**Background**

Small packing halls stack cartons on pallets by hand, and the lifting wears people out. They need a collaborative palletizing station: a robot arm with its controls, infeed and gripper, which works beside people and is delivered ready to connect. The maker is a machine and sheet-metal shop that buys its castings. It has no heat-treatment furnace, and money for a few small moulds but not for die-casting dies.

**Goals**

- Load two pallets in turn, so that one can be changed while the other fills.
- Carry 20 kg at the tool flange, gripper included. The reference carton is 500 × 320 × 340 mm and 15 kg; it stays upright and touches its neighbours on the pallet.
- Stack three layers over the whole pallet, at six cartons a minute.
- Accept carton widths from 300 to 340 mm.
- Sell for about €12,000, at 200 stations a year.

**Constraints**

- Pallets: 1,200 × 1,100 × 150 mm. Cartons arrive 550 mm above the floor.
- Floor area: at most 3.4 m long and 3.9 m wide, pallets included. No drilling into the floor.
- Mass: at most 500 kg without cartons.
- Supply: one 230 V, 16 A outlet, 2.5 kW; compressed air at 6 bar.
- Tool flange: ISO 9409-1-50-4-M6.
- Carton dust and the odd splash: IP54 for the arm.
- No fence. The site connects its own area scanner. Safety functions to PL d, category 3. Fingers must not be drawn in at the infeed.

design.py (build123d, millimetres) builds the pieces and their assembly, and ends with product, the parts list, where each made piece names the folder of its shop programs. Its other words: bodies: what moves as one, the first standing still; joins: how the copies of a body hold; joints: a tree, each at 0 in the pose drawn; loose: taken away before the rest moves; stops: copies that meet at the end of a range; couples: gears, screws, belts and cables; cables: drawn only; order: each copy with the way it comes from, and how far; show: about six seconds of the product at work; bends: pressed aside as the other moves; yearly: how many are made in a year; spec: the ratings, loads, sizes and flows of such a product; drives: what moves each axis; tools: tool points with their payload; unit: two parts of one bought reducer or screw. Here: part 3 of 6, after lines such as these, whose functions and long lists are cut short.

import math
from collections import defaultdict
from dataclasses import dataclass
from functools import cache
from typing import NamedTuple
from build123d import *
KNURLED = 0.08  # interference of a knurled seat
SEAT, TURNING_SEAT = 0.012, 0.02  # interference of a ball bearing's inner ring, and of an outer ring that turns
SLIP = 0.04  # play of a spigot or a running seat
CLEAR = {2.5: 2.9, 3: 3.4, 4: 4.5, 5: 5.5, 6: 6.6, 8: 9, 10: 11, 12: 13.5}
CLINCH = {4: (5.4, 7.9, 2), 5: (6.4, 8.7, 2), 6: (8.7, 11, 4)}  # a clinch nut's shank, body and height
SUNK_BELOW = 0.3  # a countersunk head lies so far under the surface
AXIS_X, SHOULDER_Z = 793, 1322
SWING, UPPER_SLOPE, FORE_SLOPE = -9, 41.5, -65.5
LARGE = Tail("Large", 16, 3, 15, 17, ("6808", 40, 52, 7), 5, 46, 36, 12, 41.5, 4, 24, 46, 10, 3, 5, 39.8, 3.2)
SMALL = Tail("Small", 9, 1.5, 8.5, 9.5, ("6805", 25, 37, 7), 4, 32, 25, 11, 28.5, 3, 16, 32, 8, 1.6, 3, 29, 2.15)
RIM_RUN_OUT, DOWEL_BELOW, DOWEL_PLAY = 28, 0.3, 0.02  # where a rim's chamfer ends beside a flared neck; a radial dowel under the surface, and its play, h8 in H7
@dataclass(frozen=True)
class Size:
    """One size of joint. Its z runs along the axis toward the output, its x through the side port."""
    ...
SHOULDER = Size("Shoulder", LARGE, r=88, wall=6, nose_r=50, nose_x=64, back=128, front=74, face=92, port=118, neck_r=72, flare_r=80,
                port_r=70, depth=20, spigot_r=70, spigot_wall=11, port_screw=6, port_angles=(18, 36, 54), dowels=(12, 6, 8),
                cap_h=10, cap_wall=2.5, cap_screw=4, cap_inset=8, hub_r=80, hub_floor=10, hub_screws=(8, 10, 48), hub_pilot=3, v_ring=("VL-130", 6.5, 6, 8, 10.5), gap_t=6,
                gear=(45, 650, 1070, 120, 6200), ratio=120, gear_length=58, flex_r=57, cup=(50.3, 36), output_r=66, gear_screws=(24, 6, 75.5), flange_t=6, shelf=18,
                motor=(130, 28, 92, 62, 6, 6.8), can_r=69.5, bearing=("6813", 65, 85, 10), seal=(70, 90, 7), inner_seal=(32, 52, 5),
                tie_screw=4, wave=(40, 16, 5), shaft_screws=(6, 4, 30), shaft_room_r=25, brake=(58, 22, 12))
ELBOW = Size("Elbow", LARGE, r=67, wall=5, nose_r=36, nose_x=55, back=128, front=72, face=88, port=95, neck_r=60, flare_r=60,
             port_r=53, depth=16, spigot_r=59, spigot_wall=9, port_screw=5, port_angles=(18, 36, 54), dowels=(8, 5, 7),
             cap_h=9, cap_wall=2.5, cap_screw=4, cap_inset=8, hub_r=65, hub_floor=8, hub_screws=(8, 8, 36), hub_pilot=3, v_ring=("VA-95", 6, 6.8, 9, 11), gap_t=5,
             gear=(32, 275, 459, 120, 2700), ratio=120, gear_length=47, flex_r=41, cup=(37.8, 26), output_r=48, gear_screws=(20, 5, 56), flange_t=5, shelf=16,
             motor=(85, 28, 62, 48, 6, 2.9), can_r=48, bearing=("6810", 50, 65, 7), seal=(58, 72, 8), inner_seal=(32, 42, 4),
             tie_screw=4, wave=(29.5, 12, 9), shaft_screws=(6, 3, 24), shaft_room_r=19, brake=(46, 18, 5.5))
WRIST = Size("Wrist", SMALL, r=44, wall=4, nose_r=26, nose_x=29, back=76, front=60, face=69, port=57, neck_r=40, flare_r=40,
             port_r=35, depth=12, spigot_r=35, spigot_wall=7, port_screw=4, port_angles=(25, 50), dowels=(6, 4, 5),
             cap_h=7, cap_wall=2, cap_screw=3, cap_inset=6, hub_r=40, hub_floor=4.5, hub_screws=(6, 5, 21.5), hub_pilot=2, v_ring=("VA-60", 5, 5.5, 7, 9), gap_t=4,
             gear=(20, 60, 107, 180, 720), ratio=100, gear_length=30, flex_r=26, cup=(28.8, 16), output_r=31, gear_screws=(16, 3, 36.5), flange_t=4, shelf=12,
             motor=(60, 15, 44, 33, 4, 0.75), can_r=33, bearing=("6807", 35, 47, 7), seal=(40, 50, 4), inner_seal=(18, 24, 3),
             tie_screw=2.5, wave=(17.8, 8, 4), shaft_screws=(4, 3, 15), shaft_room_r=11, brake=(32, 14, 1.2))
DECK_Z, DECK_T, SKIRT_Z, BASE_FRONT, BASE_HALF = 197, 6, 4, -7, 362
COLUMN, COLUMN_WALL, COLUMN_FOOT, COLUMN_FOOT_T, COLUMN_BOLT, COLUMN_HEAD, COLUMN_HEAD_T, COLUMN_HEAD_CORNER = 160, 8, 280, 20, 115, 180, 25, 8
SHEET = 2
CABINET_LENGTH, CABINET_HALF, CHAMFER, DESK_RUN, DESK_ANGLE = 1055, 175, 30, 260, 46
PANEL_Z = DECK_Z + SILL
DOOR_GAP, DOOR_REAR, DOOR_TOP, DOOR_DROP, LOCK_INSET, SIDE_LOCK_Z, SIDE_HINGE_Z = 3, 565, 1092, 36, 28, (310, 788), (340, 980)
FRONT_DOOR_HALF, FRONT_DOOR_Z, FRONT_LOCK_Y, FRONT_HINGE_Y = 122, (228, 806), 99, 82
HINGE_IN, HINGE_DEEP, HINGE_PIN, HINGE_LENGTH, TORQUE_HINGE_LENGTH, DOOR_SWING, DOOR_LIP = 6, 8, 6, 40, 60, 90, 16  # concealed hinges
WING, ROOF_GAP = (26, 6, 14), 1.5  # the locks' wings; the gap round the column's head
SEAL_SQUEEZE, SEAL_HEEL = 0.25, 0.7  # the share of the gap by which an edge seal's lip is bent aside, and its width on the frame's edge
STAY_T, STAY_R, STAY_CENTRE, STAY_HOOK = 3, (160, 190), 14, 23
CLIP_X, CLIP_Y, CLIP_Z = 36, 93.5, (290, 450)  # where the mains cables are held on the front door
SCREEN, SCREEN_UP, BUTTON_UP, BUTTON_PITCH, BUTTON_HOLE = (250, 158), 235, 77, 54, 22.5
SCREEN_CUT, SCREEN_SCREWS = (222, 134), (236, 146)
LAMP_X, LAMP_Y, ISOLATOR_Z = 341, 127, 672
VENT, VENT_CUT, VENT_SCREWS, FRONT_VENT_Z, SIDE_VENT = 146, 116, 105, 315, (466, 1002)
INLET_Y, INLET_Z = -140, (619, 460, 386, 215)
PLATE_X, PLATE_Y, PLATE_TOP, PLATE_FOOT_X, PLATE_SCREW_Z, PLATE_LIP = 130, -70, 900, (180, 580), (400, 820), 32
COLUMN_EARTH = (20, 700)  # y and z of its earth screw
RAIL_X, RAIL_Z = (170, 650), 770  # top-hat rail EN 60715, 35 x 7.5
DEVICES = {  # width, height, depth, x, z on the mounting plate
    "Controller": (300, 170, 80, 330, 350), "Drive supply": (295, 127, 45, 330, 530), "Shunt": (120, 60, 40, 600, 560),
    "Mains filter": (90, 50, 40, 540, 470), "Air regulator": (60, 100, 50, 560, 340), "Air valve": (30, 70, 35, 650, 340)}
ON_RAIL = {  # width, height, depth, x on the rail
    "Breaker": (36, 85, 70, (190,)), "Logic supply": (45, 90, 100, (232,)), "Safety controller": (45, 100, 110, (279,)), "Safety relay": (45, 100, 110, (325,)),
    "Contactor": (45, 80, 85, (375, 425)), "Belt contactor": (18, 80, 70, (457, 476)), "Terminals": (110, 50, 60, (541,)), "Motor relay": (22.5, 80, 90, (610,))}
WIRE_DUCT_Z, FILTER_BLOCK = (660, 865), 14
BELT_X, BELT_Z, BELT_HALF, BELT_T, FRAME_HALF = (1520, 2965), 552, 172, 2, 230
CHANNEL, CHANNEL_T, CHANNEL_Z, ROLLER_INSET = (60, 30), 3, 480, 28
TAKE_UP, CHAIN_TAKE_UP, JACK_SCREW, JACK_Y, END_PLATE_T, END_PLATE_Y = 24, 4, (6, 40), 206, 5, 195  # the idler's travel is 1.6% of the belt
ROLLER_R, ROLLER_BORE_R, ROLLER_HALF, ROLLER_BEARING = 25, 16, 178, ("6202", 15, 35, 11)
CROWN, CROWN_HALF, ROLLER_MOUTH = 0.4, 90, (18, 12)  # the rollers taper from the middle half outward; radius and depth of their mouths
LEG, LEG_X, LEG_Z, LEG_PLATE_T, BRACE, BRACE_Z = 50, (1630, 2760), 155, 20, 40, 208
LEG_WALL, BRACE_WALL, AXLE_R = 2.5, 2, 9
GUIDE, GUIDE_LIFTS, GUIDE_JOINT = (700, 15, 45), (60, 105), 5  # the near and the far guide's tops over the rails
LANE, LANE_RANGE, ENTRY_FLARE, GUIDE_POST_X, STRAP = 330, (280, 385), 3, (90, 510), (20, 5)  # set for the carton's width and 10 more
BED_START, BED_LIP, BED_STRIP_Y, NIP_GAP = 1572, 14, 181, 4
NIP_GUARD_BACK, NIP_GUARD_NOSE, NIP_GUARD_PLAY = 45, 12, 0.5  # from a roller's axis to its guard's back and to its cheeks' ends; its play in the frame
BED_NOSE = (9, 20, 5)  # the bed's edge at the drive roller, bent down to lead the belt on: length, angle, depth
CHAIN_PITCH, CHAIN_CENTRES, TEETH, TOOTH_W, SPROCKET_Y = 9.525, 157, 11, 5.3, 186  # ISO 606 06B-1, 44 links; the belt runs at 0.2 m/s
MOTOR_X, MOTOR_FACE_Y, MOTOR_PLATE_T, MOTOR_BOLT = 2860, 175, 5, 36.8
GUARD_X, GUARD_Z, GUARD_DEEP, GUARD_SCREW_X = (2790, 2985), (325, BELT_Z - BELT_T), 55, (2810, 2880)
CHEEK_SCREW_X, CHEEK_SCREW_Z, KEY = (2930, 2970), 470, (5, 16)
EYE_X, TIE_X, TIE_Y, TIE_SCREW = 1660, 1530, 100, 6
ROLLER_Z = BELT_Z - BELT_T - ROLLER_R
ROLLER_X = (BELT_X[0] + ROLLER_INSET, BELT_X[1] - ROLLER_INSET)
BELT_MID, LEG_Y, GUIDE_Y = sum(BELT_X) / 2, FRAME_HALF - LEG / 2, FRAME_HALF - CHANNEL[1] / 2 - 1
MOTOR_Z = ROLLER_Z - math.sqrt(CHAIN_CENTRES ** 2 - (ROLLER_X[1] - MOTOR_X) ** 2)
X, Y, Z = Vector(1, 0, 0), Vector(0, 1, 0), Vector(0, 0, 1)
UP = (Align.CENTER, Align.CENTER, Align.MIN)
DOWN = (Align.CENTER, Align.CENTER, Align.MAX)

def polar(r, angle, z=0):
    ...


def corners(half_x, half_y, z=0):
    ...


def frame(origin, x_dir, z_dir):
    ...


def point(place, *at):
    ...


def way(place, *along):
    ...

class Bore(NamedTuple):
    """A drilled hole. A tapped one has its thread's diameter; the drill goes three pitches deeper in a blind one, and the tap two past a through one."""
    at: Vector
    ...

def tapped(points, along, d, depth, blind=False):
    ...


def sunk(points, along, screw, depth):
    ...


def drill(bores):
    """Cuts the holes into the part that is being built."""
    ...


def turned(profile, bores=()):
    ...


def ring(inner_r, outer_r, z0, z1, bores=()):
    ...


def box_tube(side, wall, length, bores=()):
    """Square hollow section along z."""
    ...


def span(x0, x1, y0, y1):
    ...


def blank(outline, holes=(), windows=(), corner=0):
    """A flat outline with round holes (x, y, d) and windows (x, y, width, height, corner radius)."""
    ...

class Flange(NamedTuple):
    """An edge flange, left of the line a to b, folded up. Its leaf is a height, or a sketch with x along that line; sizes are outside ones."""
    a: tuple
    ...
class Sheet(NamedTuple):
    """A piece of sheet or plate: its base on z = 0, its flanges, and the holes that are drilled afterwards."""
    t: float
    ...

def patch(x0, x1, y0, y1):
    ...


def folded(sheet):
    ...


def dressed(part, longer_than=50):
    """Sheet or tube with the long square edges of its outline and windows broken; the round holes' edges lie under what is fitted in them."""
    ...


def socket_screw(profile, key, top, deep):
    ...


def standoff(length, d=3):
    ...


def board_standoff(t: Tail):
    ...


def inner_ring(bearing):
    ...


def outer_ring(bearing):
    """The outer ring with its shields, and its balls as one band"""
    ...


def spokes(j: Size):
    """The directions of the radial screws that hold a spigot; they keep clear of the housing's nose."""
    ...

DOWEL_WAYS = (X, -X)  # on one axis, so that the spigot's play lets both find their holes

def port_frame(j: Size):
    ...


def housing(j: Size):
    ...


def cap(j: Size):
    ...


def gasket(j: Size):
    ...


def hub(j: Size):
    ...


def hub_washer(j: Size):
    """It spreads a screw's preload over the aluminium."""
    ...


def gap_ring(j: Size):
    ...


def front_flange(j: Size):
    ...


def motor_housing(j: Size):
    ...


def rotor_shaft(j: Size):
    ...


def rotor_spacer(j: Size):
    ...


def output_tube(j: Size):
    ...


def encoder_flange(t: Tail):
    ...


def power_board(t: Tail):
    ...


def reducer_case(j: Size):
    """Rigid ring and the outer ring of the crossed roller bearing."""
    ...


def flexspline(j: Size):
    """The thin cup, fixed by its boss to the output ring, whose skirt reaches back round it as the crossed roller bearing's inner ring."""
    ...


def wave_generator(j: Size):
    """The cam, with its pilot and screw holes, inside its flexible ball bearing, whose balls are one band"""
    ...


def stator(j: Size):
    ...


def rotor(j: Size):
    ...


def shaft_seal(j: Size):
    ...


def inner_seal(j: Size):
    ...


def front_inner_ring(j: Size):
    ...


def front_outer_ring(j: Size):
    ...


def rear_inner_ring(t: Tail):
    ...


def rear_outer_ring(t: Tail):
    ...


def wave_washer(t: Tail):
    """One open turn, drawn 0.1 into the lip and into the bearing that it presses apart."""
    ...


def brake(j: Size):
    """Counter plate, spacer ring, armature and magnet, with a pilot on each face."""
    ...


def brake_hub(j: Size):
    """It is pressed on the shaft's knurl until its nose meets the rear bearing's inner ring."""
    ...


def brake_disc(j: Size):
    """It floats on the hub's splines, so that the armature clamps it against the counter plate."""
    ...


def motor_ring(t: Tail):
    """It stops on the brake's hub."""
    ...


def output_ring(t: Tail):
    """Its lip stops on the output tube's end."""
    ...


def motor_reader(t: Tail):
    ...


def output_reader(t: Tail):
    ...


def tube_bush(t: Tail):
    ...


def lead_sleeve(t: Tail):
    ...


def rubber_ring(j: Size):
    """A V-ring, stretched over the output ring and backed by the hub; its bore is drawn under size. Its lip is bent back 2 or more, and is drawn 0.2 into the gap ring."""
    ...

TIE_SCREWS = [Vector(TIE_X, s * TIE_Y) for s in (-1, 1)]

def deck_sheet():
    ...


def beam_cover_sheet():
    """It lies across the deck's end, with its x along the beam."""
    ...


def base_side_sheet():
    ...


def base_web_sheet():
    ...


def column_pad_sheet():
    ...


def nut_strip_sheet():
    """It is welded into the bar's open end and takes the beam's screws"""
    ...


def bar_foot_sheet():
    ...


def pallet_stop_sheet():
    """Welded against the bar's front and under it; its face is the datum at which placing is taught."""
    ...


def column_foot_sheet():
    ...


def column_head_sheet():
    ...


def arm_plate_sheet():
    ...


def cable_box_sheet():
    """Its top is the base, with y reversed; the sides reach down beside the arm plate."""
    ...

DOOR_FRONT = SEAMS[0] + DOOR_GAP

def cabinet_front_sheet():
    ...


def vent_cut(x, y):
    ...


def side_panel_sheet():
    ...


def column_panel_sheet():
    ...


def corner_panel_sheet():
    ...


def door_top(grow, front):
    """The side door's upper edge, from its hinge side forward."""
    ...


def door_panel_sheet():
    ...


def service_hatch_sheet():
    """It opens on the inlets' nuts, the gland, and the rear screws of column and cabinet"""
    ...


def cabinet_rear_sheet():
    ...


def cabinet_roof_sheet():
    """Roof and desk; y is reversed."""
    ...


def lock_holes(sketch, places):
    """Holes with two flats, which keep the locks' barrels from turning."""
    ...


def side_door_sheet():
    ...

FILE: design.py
def front_door_sheet():
    (low, top), half = FRONT_DOOR_Z, FRONT_DOOR_HALF
    base = blank(span(-half, half, low, top), vent_cut(0, FRONT_VENT_Z) + [(0, ISOLATOR_Z, BUTTON_HOLE)])
    base = lock_holes(base, [Pos(s * FRONT_LOCK_Y, top - LOCK_INSET) * Rot(0, 0, 90) for s in (-1, 1)])
    return Sheet(SHEET, base, (Flange((-half, low + 45), (-half, top - 55), DOOR_LIP), Flange((half, top - 55), (half, low + 45), DOOR_LIP)))


def edge_seal(outline, gap):
    """A lip that spans a gap in the cabinet's skin; the clip by which it sits on the frame's edge isn't drawn"""
    with BuildPart() as seal:
        extrude(outline(gap), SHEET, dir=Z)
        loft([outline(-SEAL_SQUEEZE * gap).faces()[0], outline(gap - SEAL_HEEL).faces()[0].moved(Pos(0, 0, SHEET))], mode=Mode.SUBTRACT)
    return seal.part


def make_side_door_seal():
    low = PANEL_Z + DOOR_GAP
    return edge_seal(lambda grow: blank([(DOOR_FRONT - grow, low - grow), (DOOR_REAR + grow, low - grow), *door_top(grow, DOOR_FRONT - grow)]), DOOR_GAP)


def make_front_door_seal():
    (low, top), half = FRONT_DOOR_Z, FRONT_DOOR_HALF
    return edge_seal(lambda grow: blank(span(-half - grow, half + grow, low - grow, top + grow), corner=2 * (grow == DOOR_GAP)), DOOR_GAP)


def make_roof_seal():
    return edge_seal(lambda grow: blank(span(*[s * (COLUMN_HEAD / 2 + grow) for s in (-1, 1, -1, 1)]), corner=COLUMN_HEAD_CORNER + grow), ROOF_GAP)


def door_strike_sheet():
    """The door closes against its face, and the lock's cam goes behind it."""
    x0, x1, half = LOCK_INSET - 10, LOCK_INSET + 18, 32
    return Sheet(SHEET, blank(span(x0, x1, -half, half)), (Flange((x0, half), (x1, half), 36), Flange((x1, -half), (x0, -half), 36)))


def door_stay_sheet():
    """An arc about a point near the hinge's axis, with y into the cabinet. Its hook meets the frame when the door stands at right angles"""
    inner = HINGE_DEEP - SHEET
    near, far = (r - inner for r in STAY_R)
    with BuildSketch() as arc:
        with Locations((STAY_CENTRE, -inner)):
            Circle(STAY_R[1])
            Circle(STAY_R[0], mode=Mode.SUBTRACT)
        add(patch(STAY_CENTRE, 2 * far, SHEET + 0.5 - inner, 2 * far), mode=Mode.INTERSECT)
        add(patch(inner - STAY_T, STAY_CENTRE, near, far))
    return Sheet(STAY_T, arc.sketch, (Flange((inner - STAY_T, near), (inner - STAY_T, far), STAY_HOOK),))


def hinge_bracket(length):
    """The hinge's axis is z; x runs along the door and y points out of the cabinet"""
    inner = HINGE_DEEP - SHEET
    with BuildPart() as leaf:
        with BuildSketch():
            Polygon((3, 0), (-3, 0), (-3, -12), (-16, -12), (-16, inner), (-36, inner), (-36, inner - 4), (-20, inner - 4), (-20, -16), (3, -16), align=None)
            Circle(inner - 0.2)
        extrude(amount=length / 2, both=True)
        Cylinder(inner + 1, length / 2 + 0.4, mode=Mode.SUBTRACT)
        Cylinder(HINGE_PIN / 2, length / 2 + 2)
    return leaf.part


def hinge_leaf(length, play):
    inner = HINGE_DEEP - SHEET
    with BuildPart() as leaf:
        with BuildSketch():
            Polygon(*span(0, 30, inner - 3, inner), align=None)
            Circle(inner - 0.2)
            Circle((HINGE_PIN + play) / 2, mode=Mode.SUBTRACT)
        extrude(amount=length / 4, both=True)
    return leaf.part


def make_hinge_bracket():
    return hinge_bracket(HINGE_LENGTH)


def make_hinge_leaf():
    return hinge_leaf(HINGE_LENGTH, 0.1)


def make_torque_hinge_bracket():
    return hinge_bracket(TORQUE_HINGE_LENGTH)


def make_torque_hinge_leaf():
    """The pair holds 10 N m against the 8.2 N m of the open front door; its friction cartridge isn't drawn"""
    return hinge_leaf(TORQUE_HINGE_LENGTH, SLIP)


def make_lock_barrel():
    """The door's outer face is z = 0, and z points into the cabinet."""
    with BuildPart() as barrel:
        add(turned([(5, -3), (10, -3), (12, -1), (12, 0), (8, 0), (8, 12), (5, 12)]))
        with Locations((0, 6.75 + 2, 0), (0, -6.75 - 2, 0)):
            Box(20, 4, 12, align=UP, mode=Mode.SUBTRACT)
    return barrel.part


def lock_plug_threads():
    return tapped([(0, 0, 14.2)], -Z, 4, 8)


def make_lock_plug():
    """Its wing turns the lock, and is the door's handle."""
    length, width, height = WING
    with BuildPart() as plug:
        add(turned([(0, -4.5), (7, -4.5, 0.5), (7, -3.1), (4.9, -3.1), (4.9, 12.2), (0, 12.2)]))
        Box(6.5, 6.5, 14.2, align=UP)
        with BuildSketch(Plane.XY.offset(-4.5)):
            SlotOverall(length, width, rotation=90)
        extrude(amount=-height)
        fillet(plug.faces().sort_by(Axis.Z)[0].edges(), 1)
        with Locations((0, 0, -4.5 - height)):  # keyhole
            Box(1.6, 8, 6, align=UP, mode=Mode.SUBTRACT)
        drill(lock_plug_threads())
    return plug.part


def make_front_lock_plug():
    return make_lock_plug()


def make_lock_cam():
    grip = 2 * SHEET + 0.3
    with BuildPart() as cam:
        with BuildSketch(Plane.XZ):
            Polygon((-8, 12.2), (12, 12.2), (15, grip), (LOCK_INSET + 2, grip), (LOCK_INSET + 2, grip + 2), (16.4, grip + 2), (13.4, 14.3), (-8, 14.3), align=None)
        extrude(amount=7, both=True)
        with BuildSketch(Plane.YZ.offset(15)):  # ramps that draw the door in
            Polygon((3, grip), (7, grip), (7, grip + 1.2), align=None)
            mirror(about=Plane.YZ)
        extrude(amount=LOCK_INSET, mode=Mode.SUBTRACT)
        Box(6.6, 6.6, 40, mode=Mode.SUBTRACT)
    return cam.part


def make_cam_washer():
    return ring(2.15, 6, 0, 1)


# Fittings for 22.5 holes: the panel's outer face is z = 0, and z points out.
# Buttons and knobs are drawn at rest, as one with their switches, and each connector as one with its plug

def panel_fitting(head, length=38):
    return turned([(0, -length), (9, -length), (9, -14), (11, -14), (11, 0), *head])


def make_push_button():
    return panel_fitting([(14, 0), (14, 2), (12, 4), (10, 4), (10, 3.2), (9, 3.2), (9, 5), (0, 5.5)])


def make_selector():
    with BuildPart() as switch:
        add(panel_fitting([(15, 0), (15, 8, 1), (0, 8)], 45))
        with Locations(Rot(0, 0, 30) * Pos(0, 0, 8)):
            Box(8, 28, 14, align=UP)
    return switch.part


def make_stop_button():
    return panel_fitting([(15, 0), (15, 10), (11, 10), (11, 16), (19, 17), (19, 25), (15, 29), (0, 30)], 50)


def make_lamp_base():
    return panel_fitting([(22, 0), (22, 19, 1), (0, 19)], 30)


def make_lamp_dome():
    with BuildPart() as dome:
        with Locations((0, 0, 19)):
            Cylinder(20, 6, align=UP)
        with Locations((0, 0, 25)):
            Sphere(20, arc_size1=0, align=UP)
    return dome.part


def make_isolator_plate():
    with BuildPart() as plate:
        Box(68, 68, 10, align=UP)
        fillet(plate.edges().filter_by(Axis.Z), 4)
        Cylinder(11, 20, align=DOWN)
    return plate.part


def make_isolator_knob():
    with BuildPart() as knob:
        with Locations((0, 0, 10)):
            Cylinder(27, 10, align=UP)
            Box(14, 52, 26, align=UP)
    return knob.part

def make_isolator_contacts():
    with BuildPart() as block:
        with Locations((0, 0, -12)):
            Box(48, 54, 50, align=DOWN)
        Cylinder(11, 20, align=DOWN, mode=Mode.SUBTRACT)
    return block.part


def make_air_inlet():
    return panel_fitting([(15, 0), (15, 10), (12, 10), (12, 40, 1), (6, 40), (6, 58, 1), (0, 58)], 24)


def make_mains_inlet():
    return make_round_connector()


def make_round_connector():
    return panel_fitting([(14, 0), (14, 22), (9, 32), (7, 62), (0, 62)], 22)


def make_cable_gland():
    """Its insert, which grips the four cables, isn't drawn"""
    return turned([(8, -14), (11, -14), (11, 0), (14, 0), (14, 14), (11, 19), (8, 19)])


def screen_threads():
    return tapped(corners(SCREEN_SCREWS[0] / 2, SCREEN_SCREWS[1] / 2), Z, 3, 4.5)


def make_touch_screen():
    with BuildPart() as screen:
        with BuildSketch():
            RectangleRounded(*SCREEN, 4)
        extrude(amount=7)
        Box(SCREEN_CUT[0] - 2, SCREEN_CUT[1] - 2, 32, align=DOWN)
        with Locations((0, 0, 7)):
            Box(*SCREEN_CUT, 0.6, align=DOWN, mode=Mode.SUBTRACT)
        drill(screen_threads())
    return screen.part


def vent_threads():
    return tapped(corners(VENT_SCREWS / 2, VENT_SCREWS / 2), Z, 4, 6)


def grille():
    """Louvres; the filter mat behind them isn't drawn"""
    with BuildPart() as vent:
        with BuildSketch():
            RectangleRounded(VENT, VENT, 4)
        extrude(amount=12)
        with BuildSketch(Plane.YZ):
            with GridLocations(10, 1, 13, 1):
                Polygon((-3, 12), (2, 12), (7, 7), (2, 7), align=None)
        extrude(amount=VENT / 2 - 8, both=True, mode=Mode.SUBTRACT)
        Cylinder(VENT_CUT / 2, 7.5, align=UP, mode=Mode.SUBTRACT)
        drill(vent_threads())
    return vent.part


def make_front_vent():
    return grille()


def make_side_vent():
    return grille()


def make_cable_clip():
    with BuildPart() as clip:
        Box(20, 20, 2, align=UP)
        Box(6, 8, CLIP_X - SHEET, align=UP)
        with BuildSketch(Plane.XZ):
            with Locations((0, CLIP_X - SHEET)):
                Circle(5.5)
        extrude(amount=4, both=True)
        with Locations((0, 0, CLIP_X - SHEET)):
            Cylinder(3.7, 8, rotation=(90, 0, 0), mode=Mode.SUBTRACT)
    return clip.part


def make_fan():
    """Its impeller is drawn as one with its frame"""
    with BuildPart() as fan:
        with BuildSketch():
            RectangleRounded(120, 120, 6)
            Circle(VENT_CUT / 2, mode=Mode.SUBTRACT)
            Circle(24)
            with PolarLocations(40, 7):
                Rectangle(40, 7, rotation=18)
            with Locations(*corners(VENT_SCREWS / 2, VENT_SCREWS / 2)):
                Circle(CLEAR[4] / 2, mode=Mode.SUBTRACT)
        extrude(amount=38)
        with BuildSketch(Plane.XY.offset(38)):  # finger guard
            for r in (54, 46, 38, 30):
                Circle(r + 0.8)
                Circle(r - 0.8, mode=Mode.SUBTRACT)
            with PolarLocations(42, 4, 45):
                Rectangle(44, 1.6)
        extrude(amount=1.6)
    return fan.part


# The mounting plate and what it carries; its z points to the side door, and its x is reversed.

PLATE_FRAME = frame((0, PLATE_Y, 0), -X, Y)
RAIL_SCREW_X = (RAIL_X[0] + 12, 462, RAIL_X[1] - 12)


def ears(name):
    width, height = DEVICES[name][:2]
    return corners(width / 2 - 15, height / 2 + 7) if width > 200 else [Vector(0, s * (height / 2 + 7)) for s in (-1, 1)]


PLATE_NUTS = ([p + Vector(-x, z) for name, (*_, x, z) in DEVICES.items() for p in ears(name)]
              + [Vector(-x, RAIL_Z) for x in RAIL_SCREW_X] + [Vector(-x, z) for x in RAIL_SCREW_X[::2] for z in WIRE_DUCT_Z])


def mounting_plate_sheet():
    rear, step = AXIS_X - COLUMN / 2, AXIS_X - COLUMN_FOOT / 2 - 15
    base = blank([(-rear, 250), (-step, 250), (-step, DECK_Z), (-PLATE_X, DECK_Z), (-PLATE_X, PLATE_TOP), (-rear, PLATE_TOP)], [(p.X, p.Y, CLINCH[4][0]) for p in PLATE_NUTS])
    foot = blank(span(0, step - PLATE_X, 0, PLATE_LIP), [(x - PLATE_X, 20, CLEAR[6]) for x in PLATE_FOOT_X])
    back = blank(span(0, PLATE_TOP - 250, 0, PLATE_LIP), [(z - 250, 20, CLEAR[6]) for z in PLATE_SCREW_Z])
    return Sheet(SHEET, base, (Flange((-PLATE_X, DECK_Z), (-step, DECK_Z), foot), Flange((-rear, 250), (-rear, PLATE_TOP), back)))


def device(name):
    """A case with cooling slots, a terminal strip and screw ears."""
    width, height, depth = DEVICES[name][:3]
    with BuildPart() as case:
        Box(width, height, depth, align=UP)
        Box(width, height + 26, 2, align=UP)
        with Locations((0, height / 2, depth)):
            Box(0.8 * width, 24, 20, mode=Mode.SUBTRACT)
        if width > 100:
            with Locations((0, -0.1 * height, depth)):
                with GridLocations(width / 12, 1, 9, 1):
                    Box(4, 0.45 * height, 4, mode=Mode.SUBTRACT)
        with Locations(*ears(name)):
            Hole(CLEAR[4] / 2)
    return case.part


def make_filter_terminals():
    with BuildPart() as block:
        with Locations((20, DEVICES["Mains filter"][1] / 2 + FILTER_BLOCK / 2, 2)):
            Box(30, FILTER_BLOCK, 26, align=UP)
    return block.part


def rail_device(name):
    """A case for the top-hat rail, whose foot hooks behind the rail's lips."""
    width, height, depth = ON_RAIL[name][:3]
    with BuildPart() as case:
        with BuildSketch(Plane.YZ):
            half = [(height / 2, 2), (height / 2, 0.7 * depth), (min(22, 0.3 * height), 0.7 * depth), (min(22, 0.3 * height), depth)]
            foot = [(17.55, 7.5), (17.55, 6.45), (16.7, 6.45), (16.7, 5), (18, 2)]
            side = foot + half
            Polygon(*side, *[(-y, z) for y, z in side[::-1]], align=None)
        extrude(amount=width / 2, both=True)
    return case.part


def make_top_hat_rail():
    with BuildPart() as rail:
        with BuildSketch(Plane.YZ):
            side = [(13.5, 0), (13.5, 6.5), (17.5, 6.5), (17.5, 7.5), (12.5, 7.5), (12.5, 1)]
            Polygon(*side, *[(-y, z) for y, z in side[::-1]], align=None)
        extrude(amount=(RAIL_X[1] - RAIL_X[0]) / 2, both=True)
        with Locations(*[(sum(RAIL_X) / 2 - x, 0, 0) for x in RAIL_SCREW_X]):
            Hole(CLEAR[4] / 2)
    return rail.part


def make_wire_duct():
    length = RAIL_X[1] - RAIL_X[0]
    with BuildPart() as duct:
        Box(length, 40, 40, align=UP)
        with Locations((0, 0, 2)):
            Box(length, 36, 40, align=UP, mode=Mode.SUBTRACT)
        with Locations((0, 0, 10)):
            with GridLocations(20, 1, 23, 1):
                Box(8, 40, 30, align=UP, mode=Mode.SUBTRACT)
        with Locations(*[(sum(RAIL_X) / 2 - x, 0, 0) for x in RAIL_SCREW_X[::2]]):
            Hole(CLEAR[4] / 2)
    return duct.part


# ======== Conveyor

RAIL_HALF, RAIL_TOP, AXLE_HALF = (BELT_X[1] - BELT_X[0]) / 2, CHANNEL_Z + CHANNEL[0], FRAME_HALF - CHANNEL_T
GUARD_SCREW_Z, EYE_SCREW_X = CHANNEL_Z + 20, (EYE_X - 22, EYE_X + 22)
FLANGE_HALF, POSTS_X = RAIL_HALF - END_PLATE_T, [s * x for s in (-1, 1) for x in GUIDE_POST_X]
BED_HALF, BED_TOP = FRAME_HALF - CHANNEL[1], BELT_Z - BELT_T


def conveyor_rail_sheet():
    """Alike at both ends, so that one piece serves both sides. The axles slide in its slots, and a tongue of the web keys each end plate."""
    slots = [(s * (RAIL_HALF - ROLLER_INSET), ROLLER_Z, CLEAR[8] + TAKE_UP, CLEAR[8], CLEAR[8] / 2 - 0.01) for s in (-1, 1)]
    top = [Bore(Vector(x, RAIL_TOP, FRAME_HALF - GUIDE_Y), -Y, CLINCH[d][0], CHANNEL_T) for d, xs in ((6, POSTS_X), (5, [x - BELT_MID for x in EYE_SCREW_X])) for x in xs]
    guard = [Bore(Vector(x - BELT_MID, GUARD_SCREW_Z, 0), Z, CLINCH[4][0], CHANNEL_T) for x in GUARD_SCREW_X]
    end = [(FLANGE_HALF, CHANNEL_Z), (FLANGE_HALF, CHANNEL_Z + 8), (RAIL_HALF, CHANNEL_Z + 8), (RAIL_HALF, RAIL_TOP - 8), (FLANGE_HALF, RAIL_TOP - 8), (FLANGE_HALF, RAIL_TOP)]
    return Sheet(CHANNEL_T, blank(end + [(-x, z) for x, z in end[::-1]], windows=slots),
                 (Flange((-FLANGE_HALF, RAIL_TOP), (FLANGE_HALF, RAIL_TOP), CHANNEL[1]), Flange((FLANGE_HALF, CHANNEL_Z), (-FLANGE_HALF, CHANNEL_Z), CHANNEL[1])), top + guard)


def end_plate_sheet():
    """It caps a rail's end, where the jack screw that pulls the axle clamps it."""
    return Sheet(END_PLATE_T, blank(span(END_PLATE_Y, AXLE_HALF - 0.3, CHANNEL_Z, RAIL_TOP), [(JACK_Y, ROLLER_Z, CLEAR[JACK_SCREW[0]])], corner=2))


def conveyor_bed_sheet():
    """Strips run on beside the rollers, the far one over the chain. A bent edge leads the belt on from the drive roller; y is reversed."""
    lip_x, lip_half, (x0, x1) = ROLLER_X[1] - ROLLER_R - NIP_GAP, MOTOR_FACE_Y - 2, (BELT_MID + s * (FLANGE_HALF - 1) for s in (-1, 1))
    chain_x, chain_y = GUARD_X[1] - SHEET - 1, BED_HALF - 3 * SHEET
    outline = [(x0, -BED_HALF), (x1, -BED_HALF), (x1, -chain_y), (chain_x, -chain_y), (chain_x, -BED_STRIP_Y), (lip_x, -BED_STRIP_Y), (lip_x, BED_STRIP_Y), (x1, BED_STRIP_Y),
               (x1, BED_HALF), (x0, BED_HALF), (x0, BED_STRIP_Y), (BED_START, BED_STRIP_Y), (BED_START, -BED_STRIP_Y), (x0, -BED_STRIP_Y)]
    return Sheet(SHEET, blank(outline), (Flange((x0, BED_HALF), (x1, BED_HALF), BED_LIP), Flange((x1, -BED_HALF), (x0, -BED_HALF), BED_LIP), Flange((lip_x, lip_half), (lip_x, -lip_half), *BED_NOSE[:2])))


def nip_guard_sheet():
    """A channel between the belt's runs, whose lips stay NIP_GAP off the idler wherever it is set. Its cheeks close the nip's ends, and their keyholes
    ride on the axle's spacers; its feet slide in the rails. x runs along the roller and y up from its axis"""
    top, low, cheek, relief = ROLLER_R - SHEET - NIP_GUARD_PLAY, NIP_GAP - ROLLER_R, ROLLER_HALF + 2 * SHEET, 2 * SHEET + 0.5
    heel, sole, toe, belt = -AXLE_R - 4, CHANNEL_Z + CHANNEL_T - ROLLER_Z, AXLE_HALF - NIP_GUARD_PLAY, BELT_HALF + NIP_GAP
    half = [(belt, low), (belt, sole), (toe - 4, sole), (toe, sole + 4), (toe, heel - 2 * SHEET), (cheek - relief, heel - 2 * SHEET), (cheek - relief, heel),
            (cheek, heel), (cheek, top - relief), (cheek - relief, top - relief), (cheek - relief, top)]
    lip = lambda y: NIP_GUARD_BACK - math.sqrt((ROLLER_R + NIP_GAP) ** 2 - (abs(y) - SHEET) ** 2)
    reach, width = NIP_GUARD_BACK + NIP_GUARD_NOSE, top - relief - heel
    side = lambda x: blank(span(0, width, 0, reach), [(x, NIP_GUARD_BACK, 2 * AXLE_R + 0.2)], [(x, reach, ROLLER_BEARING[1] + 0.4, 2 * NIP_GUARD_NOSE, 1)])
    return Sheet(SHEET, blank(half + [(-x, y) for x, y in half[::-1]]),
                 (Flange((relief - cheek, top), (cheek - relief, top), lip(top)), Flange((belt - 3 * SHEET, low), (3 * SHEET - belt, low), lip(low)),
                  Flange((cheek, top - relief), (cheek, heel), side(top - relief)), Flange((-cheek, heel), (-cheek, top - relief), side(-heel))))


def make_nip_guard():
    return dressed(folded(nip_guard_sheet()))


def drive_nip_guard_sheet():
    """Like the idler's, but its ends stand in the rails, beyond the chain, and their keyholes open upward. Its lower lip guards the nip of the return run,
    and an upturned tongue closes that nip's near end. x runs along the roller toward the chain and y up from its axis"""
    back, reach, relief = NIP_GUARD_BACK, NIP_GUARD_BACK + NIP_GUARD_NOSE, 2 * SHEET + 0.5
    low, top = NIP_GAP - ROLLER_R, ROLLER_R - BED_NOSE[2] - NIP_GUARD_PLAY
    rise, sole = BED_TOP - BED_LIP - NIP_GUARD_PLAY - ROLLER_Z, CHANNEL_Z + CHANNEL_T - ROLLER_Z
    inner, end, heel = ROLLER_HALF - 0.5, JACK_Y - JACK_SCREW[0] / 2 - 0.7, low + relief
    base = blank([(inner, low), (inner, heel), (end, heel), (end, rise), (inner, rise), (inner, top), (-inner, top), (-inner, rise),
                  (-end, rise), (-end, heel), (relief - end, heel), (relief - end, low)])
    lip, length, tongue = back - math.sqrt((ROLLER_R + NIP_GAP) ** 2 - (low + SHEET) ** 2), inner + end - relief, inner + ROLLER_HALF + SHEET
    lower = blank([(0, 0), (length, 0), (length, reach), (tongue, reach), (tongue, lip), (0, lip)])
    width, foot = rise - heel, sole - heel  # each end stands on its rail's lower flange
    near = [(0, 0), (width, 0), (width, reach), (foot, reach), (foot, 8), (0, 8)]
    side = lambda outline, axis, mouth: blank(outline, [(axis, back, 2 * AXLE_R + 0.2)], [(mouth, back, 2 * rise, ROLLER_BEARING[1] + 0.4, 1)])
    return Sheet(SHEET, base, (Flange((-inner, top), (inner, top), back - ROLLER_R - NIP_GAP),
                               Flange((inner, low), (relief - end, low), lower, 90, (Flange((tongue, reach), (length, reach), rise - low),)),
                               Flange((end, rise), (end, heel), side([(width - x, y) for x, y in near[::-1]], rise, 0)),
                               Flange((-end, heel), (-end, rise), side(near, -heel, width))))


def make_drive_nip_guard():
    return folded(drive_nip_guard_sheet())


def make_conveyor_leg():
    return box_tube(LEG, LEG_WALL, CHANNEL_Z - LEG_Z)


def make_cross_brace():
    return box_tube(BRACE, BRACE_WALL, 2 * LEG_Y - LEG)


def make_stretcher():
    return box_tube(BRACE, BRACE_WALL, LEG_X[1] - LEG_X[0] - LEG)


def leg_plate_sheet():
    return Sheet(LEG_PLATE_T, blank(span(-LEG / 2, LEG / 2, -LEG / 2, LEG / 2), corner=5), bores=tapped([(0, 0, 0)], Z, 16, LEG_PLATE_T))


def conveyor_tie_sheet():
    return Sheet(DECK_T, blank(span(TIE_X - 25, LEG_X[0] - BRACE / 2, -TIE_Y - 25, TIE_Y + 25), [(p.X, p.Y, CLEAR[TIE_SCREW] + 1) for p in TIE_SCREWS]))


CASE_TOP = BED_TOP - SHEET - 2  # under the bed
CHEEK_SCREWS = [Vector(x - MOTOR_X, CHEEK_SCREW_Z - MOTOR_Z) for x in CHEEK_SCREW_X]


def motor_plate_sheet():
    """It is also the chain case's inner wall."""
    leg, x0, x1 = (x - MOTOR_X for x in (LEG_X[1] - 15, GUARD_X[0] - 2, GUARD_X[1] - 5))
    low, top, gap = GUARD_Z[0] + 5 - MOTOR_Z, CASE_TOP - MOTOR_Z, 2 * (ROLLER_R + 5)
    notch = (ROLLER_X[1] - NIP_GUARD_BACK - CHAIN_TAKE_UP - 1 + gap - MOTOR_X, ROLLER_Z - MOTOR_Z, 2 * gap, gap, 5)  # for the roller and its nip guard
    base = blank([(leg, -45), (x0, -45), (x0, low), (x1, low), (x1, top), (x0, top), (x0, 45), (leg, 45)], [(0, 0, 36)], [notch], 3)
    return Sheet(MOTOR_PLATE_T, base, bores=sunk(corners(MOTOR_BOLT, MOTOR_BOLT), Z, 6, MOTOR_PLATE_T) + tapped(CHEEK_SCREWS, Z, 4, MOTOR_PLATE_T))


def chain_baffle_sheet():
    """It closes the chain case inside the rail, round the bed's flange"""
    inner, web, low, top, under = MOTOR_FACE_Y + MOTOR_PLATE_T + 1, AXLE_HALF, CHANNEL_Z + CHANNEL_T, RAIL_TOP - CHANNEL_T, BED_TOP - BED_LIP - 2
    return Sheet(SHEET, blank([(inner, low), (web - 4, low), (web, low + 4), (web, top - 4), (web - 4, top), (BED_HALF + 2, top), (BED_HALF + 2, under), (BED_HALF - 4, under),
                               (BED_HALF - 4, CASE_TOP), (inner, CASE_TOP)]))


def guard_cheek_sheet():
    """It closes the chain case round the drive roller's end, and stays under the belt's level"""
    x, z, gap = ROLLER_X[1] - MOTOR_X, ROLLER_Z - MOTOR_Z, 2 * (ROLLER_R + NIP_GAP)
    left, right, low, top = x - 17, GUARD_X[1] - MOTOR_X, CHEEK_SCREWS[0].Y - 10, BED_TOP - SHEET - MOTOR_Z
    outline = [(left, low), (right, low), (right, top), (x + ROLLER_R, top), (x + ROLLER_R, z), (left, z)]
    return Sheet(SHEET, blank(outline, [(p.X, p.Y, CLEAR[4]) for p in CHEEK_SCREWS], [(x + CHAIN_TAKE_UP - gap / 2, z, 2 * gap, gap, gap / 2 - 1)], corner=2))


def chain_guard_sheet():
    """Its top lies flush with the bed, so that no carton can catch on it."""
    (x0, x1), (z0, z1) = GUARD_X, GUARD_Z
    base = blank([(x0, z0), (x1 - 5, z0), (x1 - 5, z0 + 5), (x1, z0 + 5), (x1, z1 - 5), (x1 - 5, z1 - 5), (x1 - 5, z1), (x0, z1)],
                 [(x, GUARD_SCREW_Z, CLEAR[4]) for x in GUARD_SCREW_X] + [(ROLLER_X[1] + CHAIN_TAKE_UP / 2, ROLLER_Z, 22)])
    return Sheet(SHEET, base, (Flange((x1 - 5, z0), (x0, z0), GUARD_DEEP), Flange((x1, z1 - 5), (x1, z0 + 5), GUARD_DEEP), Flange((x0, z1), (x1 - 5, z1), CHANNEL[1] + SHEET - 1)))


BEARING_Y = ROLLER_HALF - ROLLER_MOUTH[1] - ROLLER_BEARING[3]  # the inner face of a roller's bearing


def roller_section():
    """Crowned, so that the belt centres itself; both rollers are alike, and the drive roller's far mouth takes the sprocket."""
    seat, (mouth, deep) = (ROLLER_BEARING[2] - TURNING_SEAT) / 2, ROLLER_MOUTH
    half = [(ROLLER_R, CROWN_HALF), (ROLLER_R - CROWN, ROLLER_HALF), (mouth, ROLLER_HALF, 0.5), (mouth, ROLLER_HALF - deep + 1), (seat, ROLLER_HALF - deep), (seat, BEARING_Y), (ROLLER_BORE_R, BEARING_Y)]
    return half + [(r, -z, *rest) for r, z, *rest in half[::-1]], []


def make_drive_roller():
    return turned(*roller_section())


def make_idler_roller():
    return turned(*roller_section())


def roller_axle_section():
    seat = ROLLER_BEARING[1] / 2 + SEAT / 2
    return ([(0, -AXLE_HALF), (seat, -AXLE_HALF, 0.5), (seat, -BEARING_Y), (AXLE_R, -BEARING_Y), (AXLE_R, BEARING_Y), (seat, BEARING_Y), (seat, AXLE_HALF, 0.5), (0, AXLE_HALF)],
            [b for s in (-1, 1) for b in tapped([Z * s * AXLE_HALF], Z * -s, 8, 11, True) + tapped([(seat, 0, s * JACK_Y)], -X, JACK_SCREW[0], 2 * seat)])


def make_roller_axle():
    return turned(*roller_axle_section())


SPACER_LENGTH = JACK_Y - JACK_SCREW[0] / 2 - 0.5 - BEARING_Y - ROLLER_BEARING[3]


def make_axle_spacer():
    """Up to the jack screw; it keeps the bearing's inner ring on its shoulder"""
    return ring(ROLLER_BEARING[1] / 2 + 0.1, AXLE_R, 0, SPACER_LENGTH)


def make_roller_inner_ring():
    return inner_ring(ROLLER_BEARING)


def make_roller_outer_ring():
    return outer_ring(ROLLER_BEARING)


def make_belt():
    with BuildPart() as belt:
        with BuildSketch(Plane.XZ):
            SlotCenterToCenter(ROLLER_X[1] - ROLLER_X[0], 2 * (ROLLER_R + BELT_T))
            SlotCenterToCenter(ROLLER_X[1] - ROLLER_X[0], 2 * ROLLER_R, mode=Mode.SUBTRACT)
        extrude(amount=BELT_HALF, both=True)
    return belt.part


GUIDE_SCREW_X = [x - GUIDE_JOINT / 2 for x in GUIDE_POST_X]
STRAP_SLOT = [GUIDE_Y - (lane + GUIDE[1]) / 2 for lane in LANE_RANGE[::-1]]


def guide_bores():
    return sunk([(x, 0, 0) for x in GUIDE_SCREW_X], Z, 5, GUIDE[2])


def make_guide():
    """Two make a side: the one along the pick point is straight, and the one at the entry flares. x runs from their joint."""
    with BuildPart() as guide:
        Box(*GUIDE, align=(Align.MIN, Align.CENTER, Align.MIN))
        drill(guide_bores())
    return guide.part


def guide_strap_sheet():
    """A guide hangs from its tapped end; its slot is clamped on a post to set the lane"""
    (width, thick), (near, far) = STRAP, STRAP_SLOT
    slot = ((near + far) / 2, 0, far - near + 2 + CLEAR[6], CLEAR[6], CLEAR[6] / 2 - 0.01)
    return Sheet(thick, blank(span(-GUIDE[1] / 2, far + width / 2, -width / 2, width / 2), windows=[slot], corner=4), bores=tapped([(0, 0, 0)], Z, 5, thick))


def make_near_guide_post():
    return standoff(GUIDE_LIFTS[0], 6)


def make_far_guide_post():
    return standoff(GUIDE_LIFTS[1], 6)


def make_carton_sensor():
    with BuildPart() as sensor:
        Box(60, 22, 3, align=UP)
        Box(32, 22, 48, align=UP)
        with Locations(*[(x - EYE_X, 0, 0) for x in EYE_SCREW_X]):
            Hole(CLEAR[5] / 2)
    return sensor.part


PITCH_R = CHAIN_PITCH / 2 / math.sin(math.pi / TEETH)
SPROCKET_NECK_R, SPROCKET_HUB = 12, (16, 9, 19)  # the neck clears the chain's plates; the motor sprocket's hub: radius, from, to
SET_SCREW_Z = sum(SPROCKET_HUB[1:]) / 2


def sprocket(bore_r):
    with BuildPart() as wheel:
        with BuildSketch():
            Circle(PITCH_R + 2.6)
            with PolarLocations(PITCH_R + 1.5, TEETH):
                SlotCenterToCenter(3, 6.4, mode=Mode.SUBTRACT)
            Circle(bore_r, mode=Mode.SUBTRACT)
        extrude(amount=TOOTH_W)
    return wheel.part


def make_roller_sprocket():
    """A conveyor roller's sprocket head, whose knurled spigot is pressed into the roller's mouth up to its flange."""
    bore, spigot, end = AXLE_R + 0.5, ROLLER_MOUTH[0] + KNURLED / 2, ROLLER_HALF - SPROCKET_Y
    tip = end - ROLLER_MOUTH[1] + 2
    with BuildPart() as head:
        add(sprocket(bore))
        add(turned([(bore, tip), (spigot, tip, 0.5), (spigot, end), (spigot + 3, end), (spigot + 3, end + 2.5), (SPROCKET_NECK_R, end + 2.5), (SPROCKET_NECK_R, 0), (bore, 0)]))
    return head.part


def sprocket_threads():
    return tapped([(SPROCKET_HUB[0], 0, SET_SCREW_Z)], -X, 5, 6.2)


def make_motor_sprocket():
    hub, start, end = SPROCKET_HUB
    with BuildPart() as wheel:
        add(sprocket(7.5))
        add(turned([(7.5, TOOTH_W), (SPROCKET_NECK_R, TOOTH_W), (SPROCKET_NECK_R, start), (hub, start), (hub, end), (7.5, end)]))
        Box(9.8, KEY[0] + 0.03, end, align=(Align.MIN, Align.CENTER, Align.MIN), mode=Mode.SUBTRACT)  # keyway, DIN 6885
        drill(sprocket_threads())
    return wheel.part


def make_set_screw():
    return socket_screw([(0, -6), (2.5, -6, 0.6), (2.5, 0), (0, 0)], 2.5, 0, 2.3)


def chain_loop(grow):
    with BuildSketch() as loop:
        with Locations((CHAIN_CENTRES / 2, 0)):
            SlotCenterToCenter(CHAIN_CENTRES, 2 * (PITCH_R + grow))
    return loop.sketch


def make_chain():
    """Its side plates, and its rollers as one band on the teeth"""
    with BuildPart() as chain:
        extrude((chain_loop(4.1) - chain_loop(-4.1)).moved(Pos(0, 0, -3)), TOOTH_W + 6, dir=Z)
        extrude((chain_loop(2.62) - chain_loop(-5)).moved(Pos(0, 0, -0.2)), TOOTH_W + 0.4, dir=Z, mode=Mode.SUBTRACT)
    return chain.part


def gearmotor_threads():
    return tapped(corners(MOTOR_BOLT, MOTOR_BOLT), -Z, 6, 14)


def make_gearmotor():
    """Its shaft is drawn in line with the motor"""
    with BuildPart() as motor:
        with BuildSketch():
            RectangleRounded(92, 92, 6)
        extrude(amount=-75)
        Cylinder(44, 190, align=DOWN)
        with BuildSketch(Plane.XY.offset(-135)):  # fan cover
            RectangleRounded(94, 94, 14)
        extrude(amount=-90)
        Cylinder(17, 4, align=UP)
        with Locations((0, 0, 4)):
            Hole(7.55, 34)
        drill(gearmotor_threads())
    return motor.part


KEY_SEAT = frame((4.48, 0, 22), Z, X)  # the keyway's floor


def make_shaft_key():
    with BuildPart() as key:
        with BuildSketch():
            SlotOverall(KEY[1], KEY[0])
        extrude(amount=KEY[0])
    return key.part


def make_gearmotor_shaft():
    with BuildPart() as shaft:
        add(turned([(0, -29.9), (7.48, -29.9), (7.48, 33, 0.5), (0, 33)]))
        add(make_shaft_key().moved(KEY_SEAT), mode=Mode.SUBTRACT)
    return shaft.part


# ======== The pieces that come from a sheet or from a family of sizes

def make_deck():
    return dressed(folded(deck_sheet()))


def make_base_side():
    return dressed(folded(base_side_sheet()))


def make_column_pad():
    return folded(column_pad_sheet())


def make_base_web():
    return folded(base_web_sheet())


def make_beam_cover():
    return dressed(folded(beam_cover_sheet()))


def make_nut_strip():
    return folded(nut_strip_sheet())


def make_bar_foot():
    return folded(bar_foot_sheet())


def make_pallet_stop():
    return folded(pallet_stop_sheet())


def make_column_foot():
    return folded(column_foot_sheet())


def make_column_head():
    return folded(column_head_sheet())


def make_mounting_plate():
    return folded(mounting_plate_sheet())


def make_controller():
    return device("Controller")


def make_drive_supply():
    return device("Drive supply")


def make_shunt():
    return device("Shunt")


def make_mains_filter():
    return device("Mains filter")


def make_air_regulator():
    return device("Air regulator")


def make_air_valve():
    return device("Air valve")


def make_breaker():
    return rail_device("Breaker")


def make_logic_supply():
    return rail_device("Logic supply")


def make_safety_controller():
    return rail_device("Safety controller")


def make_belt_contactor():
    return rail_device("Belt contactor")


def make_safety_relay():
    return rail_device("Safety relay")


def make_contactor():
    return rail_device("Contactor")


def make_terminals():
    return rail_device("Terminals")


def make_motor_relay():
    return rail_device("Motor relay")


def make_cabinet_front():
    return dressed(folded(cabinet_front_sheet()), 300)  # its shorter edges lie on the deck or in welded seams


def make_side_panel():
    return folded(side_panel_sheet())


def make_column_panel():
    return folded(column_panel_sheet())


def make_corner_panel():
    return folded(corner_panel_sheet())


def make_door_panel():
    return folded(door_panel_sheet())


def make_cabinet_rear():
    return folded(cabinet_rear_sheet())


def make_cabinet_roof():
    return dressed(folded(cabinet_roof_sheet()))


def make_door_strike():
    return folded(door_strike_sheet())


def make_side_door():
    return folded(side_door_sheet())


def make_door_stay():
    return folded(door_stay_sheet())


def make_front_door():
    return folded(front_door_sheet())


def make_service_hatch():
    return dressed(folded(service_hatch_sheet()))


def make_leg_plate():
    return dressed(folded(leg_plate_sheet()), 10)


def make_conveyor_tie():
    return folded(conveyor_tie_sheet())


def make_motor_plate():
    return folded(motor_plate_sheet())


def make_conveyor_rail():
    return dressed(folded(conveyor_rail_sheet()), 10)


def make_end_plate():
    return folded(end_plate_sheet())


def make_guide_strap():
    return folded(guide_strap_sheet())


def make_chain_baffle():
    return folded(chain_baffle_sheet())


def make_conveyor_bed():
    return dressed(folded(conveyor_bed_sheet()), 10)


def make_guard_cheek():
    return folded(guard_cheek_sheet())


def make_chain_guard():
    return folded(chain_guard_sheet())


def make_arm_plate():
    return dressed(folded(arm_plate_sheet()))


def make_cable_box():
    return folded(cable_box_sheet())


def make_shoulder_front_flange():
    return front_flange(SHOULDER)


def make_shoulder_shaft_seal():
    return shaft_seal(SHOULDER)


def make_shoulder_front_outer_ring():
    return front_outer_ring(SHOULDER)


def make_shoulder_front_inner_ring():
    return front_inner_ring(SHOULDER)


def make_shoulder_motor_housing():
    return motor_housing(SHOULDER)


def make_large_wave_washer():
    return wave_washer(LARGE)


def make_large_lead_sleeve():
    return lead_sleeve(LARGE)


def make_shoulder_stator():
    return stator(SHOULDER)


def make_large_encoder_flange():
    return encoder_flange(LARGE)


def make_large_tube_bush():
    return tube_bush(LARGE)


def make_small_lead_sleeve():
    return lead_sleeve(SMALL)


def make_large_motor_reader():
    return motor_reader(LARGE)


def make_large_output_reader():
    return output_reader(LARGE)


def make_shoulder_rotor_shaft():
    return rotor_shaft(SHOULDER)


def make_shoulder_inner_seal():
    return inner_seal(SHOULDER)


def make_shoulder_reducer_case():
    return reducer_case(SHOULDER)


def make_shoulder_flexspline():
    return flexspline(SHOULDER)


def make_shoulder_wave_generator():
    return wave_generator(SHOULDER)


def make_shoulder_rotor_spacer():
    return rotor_spacer(SHOULDER)


def make_shoulder_rotor():
    return rotor(SHOULDER)


def make_large_rear_outer_ring():
    return rear_outer_ring(LARGE)


def make_large_rear_inner_ring():
    return rear_inner_ring(LARGE)


def make_shoulder_brake():
    return brake(SHOULDER)


def make_shoulder_brake_hub():
    return brake_hub(SHOULDER)


def make_shoulder_brake_disc():
    return brake_disc(SHOULDER)


def make_large_motor_ring():
    return motor_ring(LARGE)


def make_shoulder_hub():
    return hub(SHOULDER)


def make_shoulder_hub_washer():
    return hub_washer(SHOULDER)


def make_shoulder_output_tube():
    return output_tube(SHOULDER)


def make_shoulder_housing():
    return housing(SHOULDER)


def make_shoulder_gap_ring():
    return gap_ring(SHOULDER)


def make_shoulder_rubber_ring():
    return rubber_ring(SHOULDER)


def make_large_output_ring():
    return output_ring(LARGE)


def make_large_board_standoff():
    return board_standoff(LARGE)


def make_large_power_board():
    return power_board(LARGE)


def make_elbow_front_flange():
    return front_flange(ELBOW)


def make_elbow_shaft_seal():
    return shaft_seal(ELBOW)


def make_elbow_front_outer_ring():
    return front_outer_ring(ELBOW)


def make_elbow_front_inner_ring():
    return front_inner_ring(ELBOW)


def make_elbow_motor_housing():
    return motor_housing(ELBOW)


def make_elbow_stator():
    return stator(ELBOW)


def make_elbow_rotor_shaft():
    return rotor_shaft(ELBOW)


def make_elbow_inner_seal():
    return inner_seal(ELBOW)


def make_elbow_reducer_case():
    return reducer_case(ELBOW)


def make_elbow_flexspline():
    return flexspline(ELBOW)


def make_elbow_wave_generator():
    return wave_generator(ELBOW)


def make_elbow_rotor_spacer():
    return rotor_spacer(ELBOW)


def make_elbow_rotor():
    return rotor(ELBOW)


def make_elbow_brake():
    return brake(ELBOW)


def make_elbow_brake_hub():
    return brake_hub(ELBOW)


def make_elbow_brake_disc():
    return brake_disc(ELBOW)


def make_elbow_hub():
    return hub(ELBOW)


def make_elbow_hub_washer():
    return hub_washer(ELBOW)


def make_elbow_output_tube():
    return output_tube(ELBOW)


def make_elbow_housing():
    return housing(ELBOW)


def make_elbow_gap_ring():
    return gap_ring(ELBOW)


def make_elbow_rubber_ring():
    return rubber_ring(ELBOW)

def make_wrist_front_flange():
    return front_flange(WRIST)


def make_wrist_shaft_seal():
    return shaft_seal(WRIST)


def make_wrist_front_outer_ring():
    return front_outer_ring(WRIST)


def make_wrist_front_inner_ring():
    return front_inner_ring(WRIST)


def make_wrist_motor_housing():
    return motor_housing(WRIST)


def make_small_wave_washer():
    return wave_washer(SMALL)


def make_wrist_stator():
    return stator(WRIST)


def make_small_encoder_flange():
    return encoder_flange(SMALL)


def make_small_tube_bush():
    return tube_bush(SMALL)


def make_small_motor_reader():
    return motor_reader(SMALL)


def make_small_output_reader():
    return output_reader(SMALL)


def make_wrist_rotor_shaft():
    return rotor_shaft(WRIST)


def make_wrist_inner_seal():
    return inner_seal(WRIST)


def make_wrist_reducer_case():
    return reducer_case(WRIST)


def make_wrist_flexspline():
    return flexspline(WRIST)


def make_wrist_wave_generator():
    return wave_generator(WRIST)


def make_wrist_rotor_spacer():
    return rotor_spacer(WRIST)


def make_wrist_rotor():
    return rotor(WRIST)


def make_small_rear_outer_ring():
    return rear_outer_ring(SMALL)


def make_small_rear_inner_ring():
    return rear_inner_ring(SMALL)


def make_wrist_brake():
    return brake(WRIST)


def make_wrist_brake_hub():
    return brake_hub(WRIST)


def make_wrist_brake_disc():
    return brake_disc(WRIST)


def make_small_motor_ring():
    return motor_ring(SMALL)


def make_wrist_hub():
    return hub(WRIST)


def make_wrist_hub_washer():
    return hub_washer(WRIST)


def make_wrist_output_tube():
    return output_tube(WRIST)


def make_wrist_housing():
    return housing(WRIST)


def make_wrist_gap_ring():
    return gap_ring(WRIST)


def make_wrist_rubber_ring():
    return rubber_ring(WRIST)


def make_small_output_ring():
    return output_ring(SMALL)


def make_small_board_standoff():
    return board_standoff(SMALL)


def make_small_power_board():
    return power_board(SMALL)


def make_shoulder_gasket():
    return gasket(SHOULDER)


def make_shoulder_cap():
    return cap(SHOULDER)


def make_elbow_gasket():
    return gasket(ELBOW)


def make_elbow_cap():
    return cap(ELBOW)


def make_wrist_gasket():
    return gasket(WRIST)


def make_wrist_cap():
    return cap(WRIST)


# ======== Where each copy stands, what it moves with, and when it goes in

PLACES, BODIES, JOINS, ORDER, SCREWS, GRADES, DOWELS = defaultdict(list), defaultdict(list, frame=[]), [], [], {}, {}, {}
SCREW_KINDS = {"Cap screw": "ISO4762", "Button screw": "ISO7380", "Sunk screw": "ISO10642"}  # in the arm and the belt drive, all go in with thread locker
EARTH = {"inlet": frame((CABINET_LENGTH - SHEET, INLET_Y + 90, INLET_Z[2]), -Y, -X), "column": frame((AXIS_X - COLUMN / 2, *COLUMN_EARTH), Z, -X),  # x points to the wire
         "front door": frame((SHEET, 100, 580), -Z, X), "side door": frame((DOOR_REAR - 80, CABINET_HALF - SHEET, 700), X, -Y),
         "plate": frame((RAIL_X[1] + 30, PLATE_Y + SHEET, RAIL_Z), -Z, Y)}


class Bench:
    """A list of assembly steps: a group that is built aside, or the station itself."""

    def __init__(self, name=None, body="frame"):
        self.name, self.body, self.steps = name, body, []

    def place(self, name, place, body=None):
        PLACES[name].append(place)
        BODIES[body or self.body].append(copy := f"{name}-{len(PLACES[name])}")
        return copy

    def step(self, copies, come=None, travel=60, **more):
        self.steps.append({"put": copies, **({"from": list(come.normalized()), "travel": travel} if come and self.steps else {}), **more})
        return copies

    def put(self, name, place=Location(), come=None, travel=60, body=None, **joins):
        """One copy in a step of its own; joins are given as kind=[other copies]."""
        copy, = self.step([self.place(name, place, body)], come, travel)
        JOINS.extend([copy, other, kind] for kind, others in joins.items() for other in others)
        return copy

    def put_all(self, name, places, come, travel=60, body=None, then=()):
        """Several copies at once; then are further moves of their way out."""
        copies = [self.place(name, p, body) for p in places]
        return self.step(copies, path=[list(v) for v in (come * travel, *then)]) if then else self.step(copies, come, travel)

    def screw(self, kind, d, length, points, come, body=None, clear=2, then=(), grade=8.8):
        """Parallel screws whose heads bear at the points. Each size is bought in the highest class that any of its places needs."""
        SCREWS[name := f"{kind} M{d}x{length}"] = (kind, d, length)
        GRADES[name] = max(grade, GRADES.get(name, 0))
        below = come * SUNK_BELOW * (kind == "Sunk screw")
        return self.put_all(name, [Plane(Vector(p) - below, z_dir=come).location for p in points], come, length + clear, body, then)

    def clinch(self, d, points, come, sheet):
        """Clinch nuts, pressed in from the side that they come from."""
        nuts = self.put_all(f"Clinch nut M{d}", [Plane(Vector(p), z_dir=come).location for p in points], come, 5)
        JOINS.extend([copy, sheet, "press"] for copy in nuts)

    def stud(self, name, sheet):
        """An earth stud, on bare steel."""
        self.put("Earth stud", EARTH[name], way(EARTH[name], Z), 10, weld=[sheet])

    def lug(self, name, body=None):
        at = EARTH[name]
        for piece, z in (("Earth washer", 0), ("Earth lug", 1.6), ("Earth nut", 2.4)):
            self.put_all(piece, [at * Pos(0, 0, z)], way(at, Z), 90, body, [-Z * at.position.Z])

    def take(self, group, come=None, travel=100, **more):
        ORDER.append({"group": group.name, "steps": group.steps})
        self.step(["@" + group.name], come, travel, **more)

    def bearing(self, inner, outer, place, come, inner_body, travel=30):
        return self.step([self.place(outer, place), self.place(inner, place, inner_body)], come, travel)


def points(place, local):
    return [point(place, p) for p in local]


def radial_screws(bench, j: Size, place, r, z, length, body, through, pair):
    """The two dowels are pushed in first, with a medium retaining compound: they clock the pair and take its torque, and a puller draws them by their threads.
    The screws then draw the joint tight."""
    d, puller, deep = j.dowels
    long = (through - j.spigot_wall + deep) // 2 * 2
    DOWELS[name := f"Port dowel {d}x{long}"] = (d, long, puller)
    for s in DOWEL_WAYS:
        bench.put(name, Plane(point(place, s * (r - DOWEL_BELOW) + Z * z), z_dir=-way(place, s)).location, way(place, s), long + (60 if j is WRIST else 2), body, glue=pair)
    for s in spokes(j):
        bench.screw("Sunk screw", j.port_screw, length, [point(place, s * r + Z * z)], way(place, s), body, 60 if j is WRIST else 14, grade=10.9)


def port_screws(bench, j: Size, at, body, *pair):
    through = j.flare_r - j.port_r + j.spigot_wall
    radial_screws(bench, j, at * port_frame(j), j.flare_r, -j.depth / 2, through - (j is SHOULDER), body, through, pair)


# ---- The arm's axes
OUT, SIDE = polar(1, SWING), polar(1, SWING + 90)
UPPER, FORE = (OUT * math.cos(math.radians(a)) + Z * math.sin(math.radians(a)) for a in (UPPER_SLOPE, FORE_SLOPE))
BASE_AT = Vector(AXIS_X, 0, SHOULDER_Z)
SHOULDER_AT = BASE_AT + SIDE * (SHOULDER.port + SHOULDER.face)
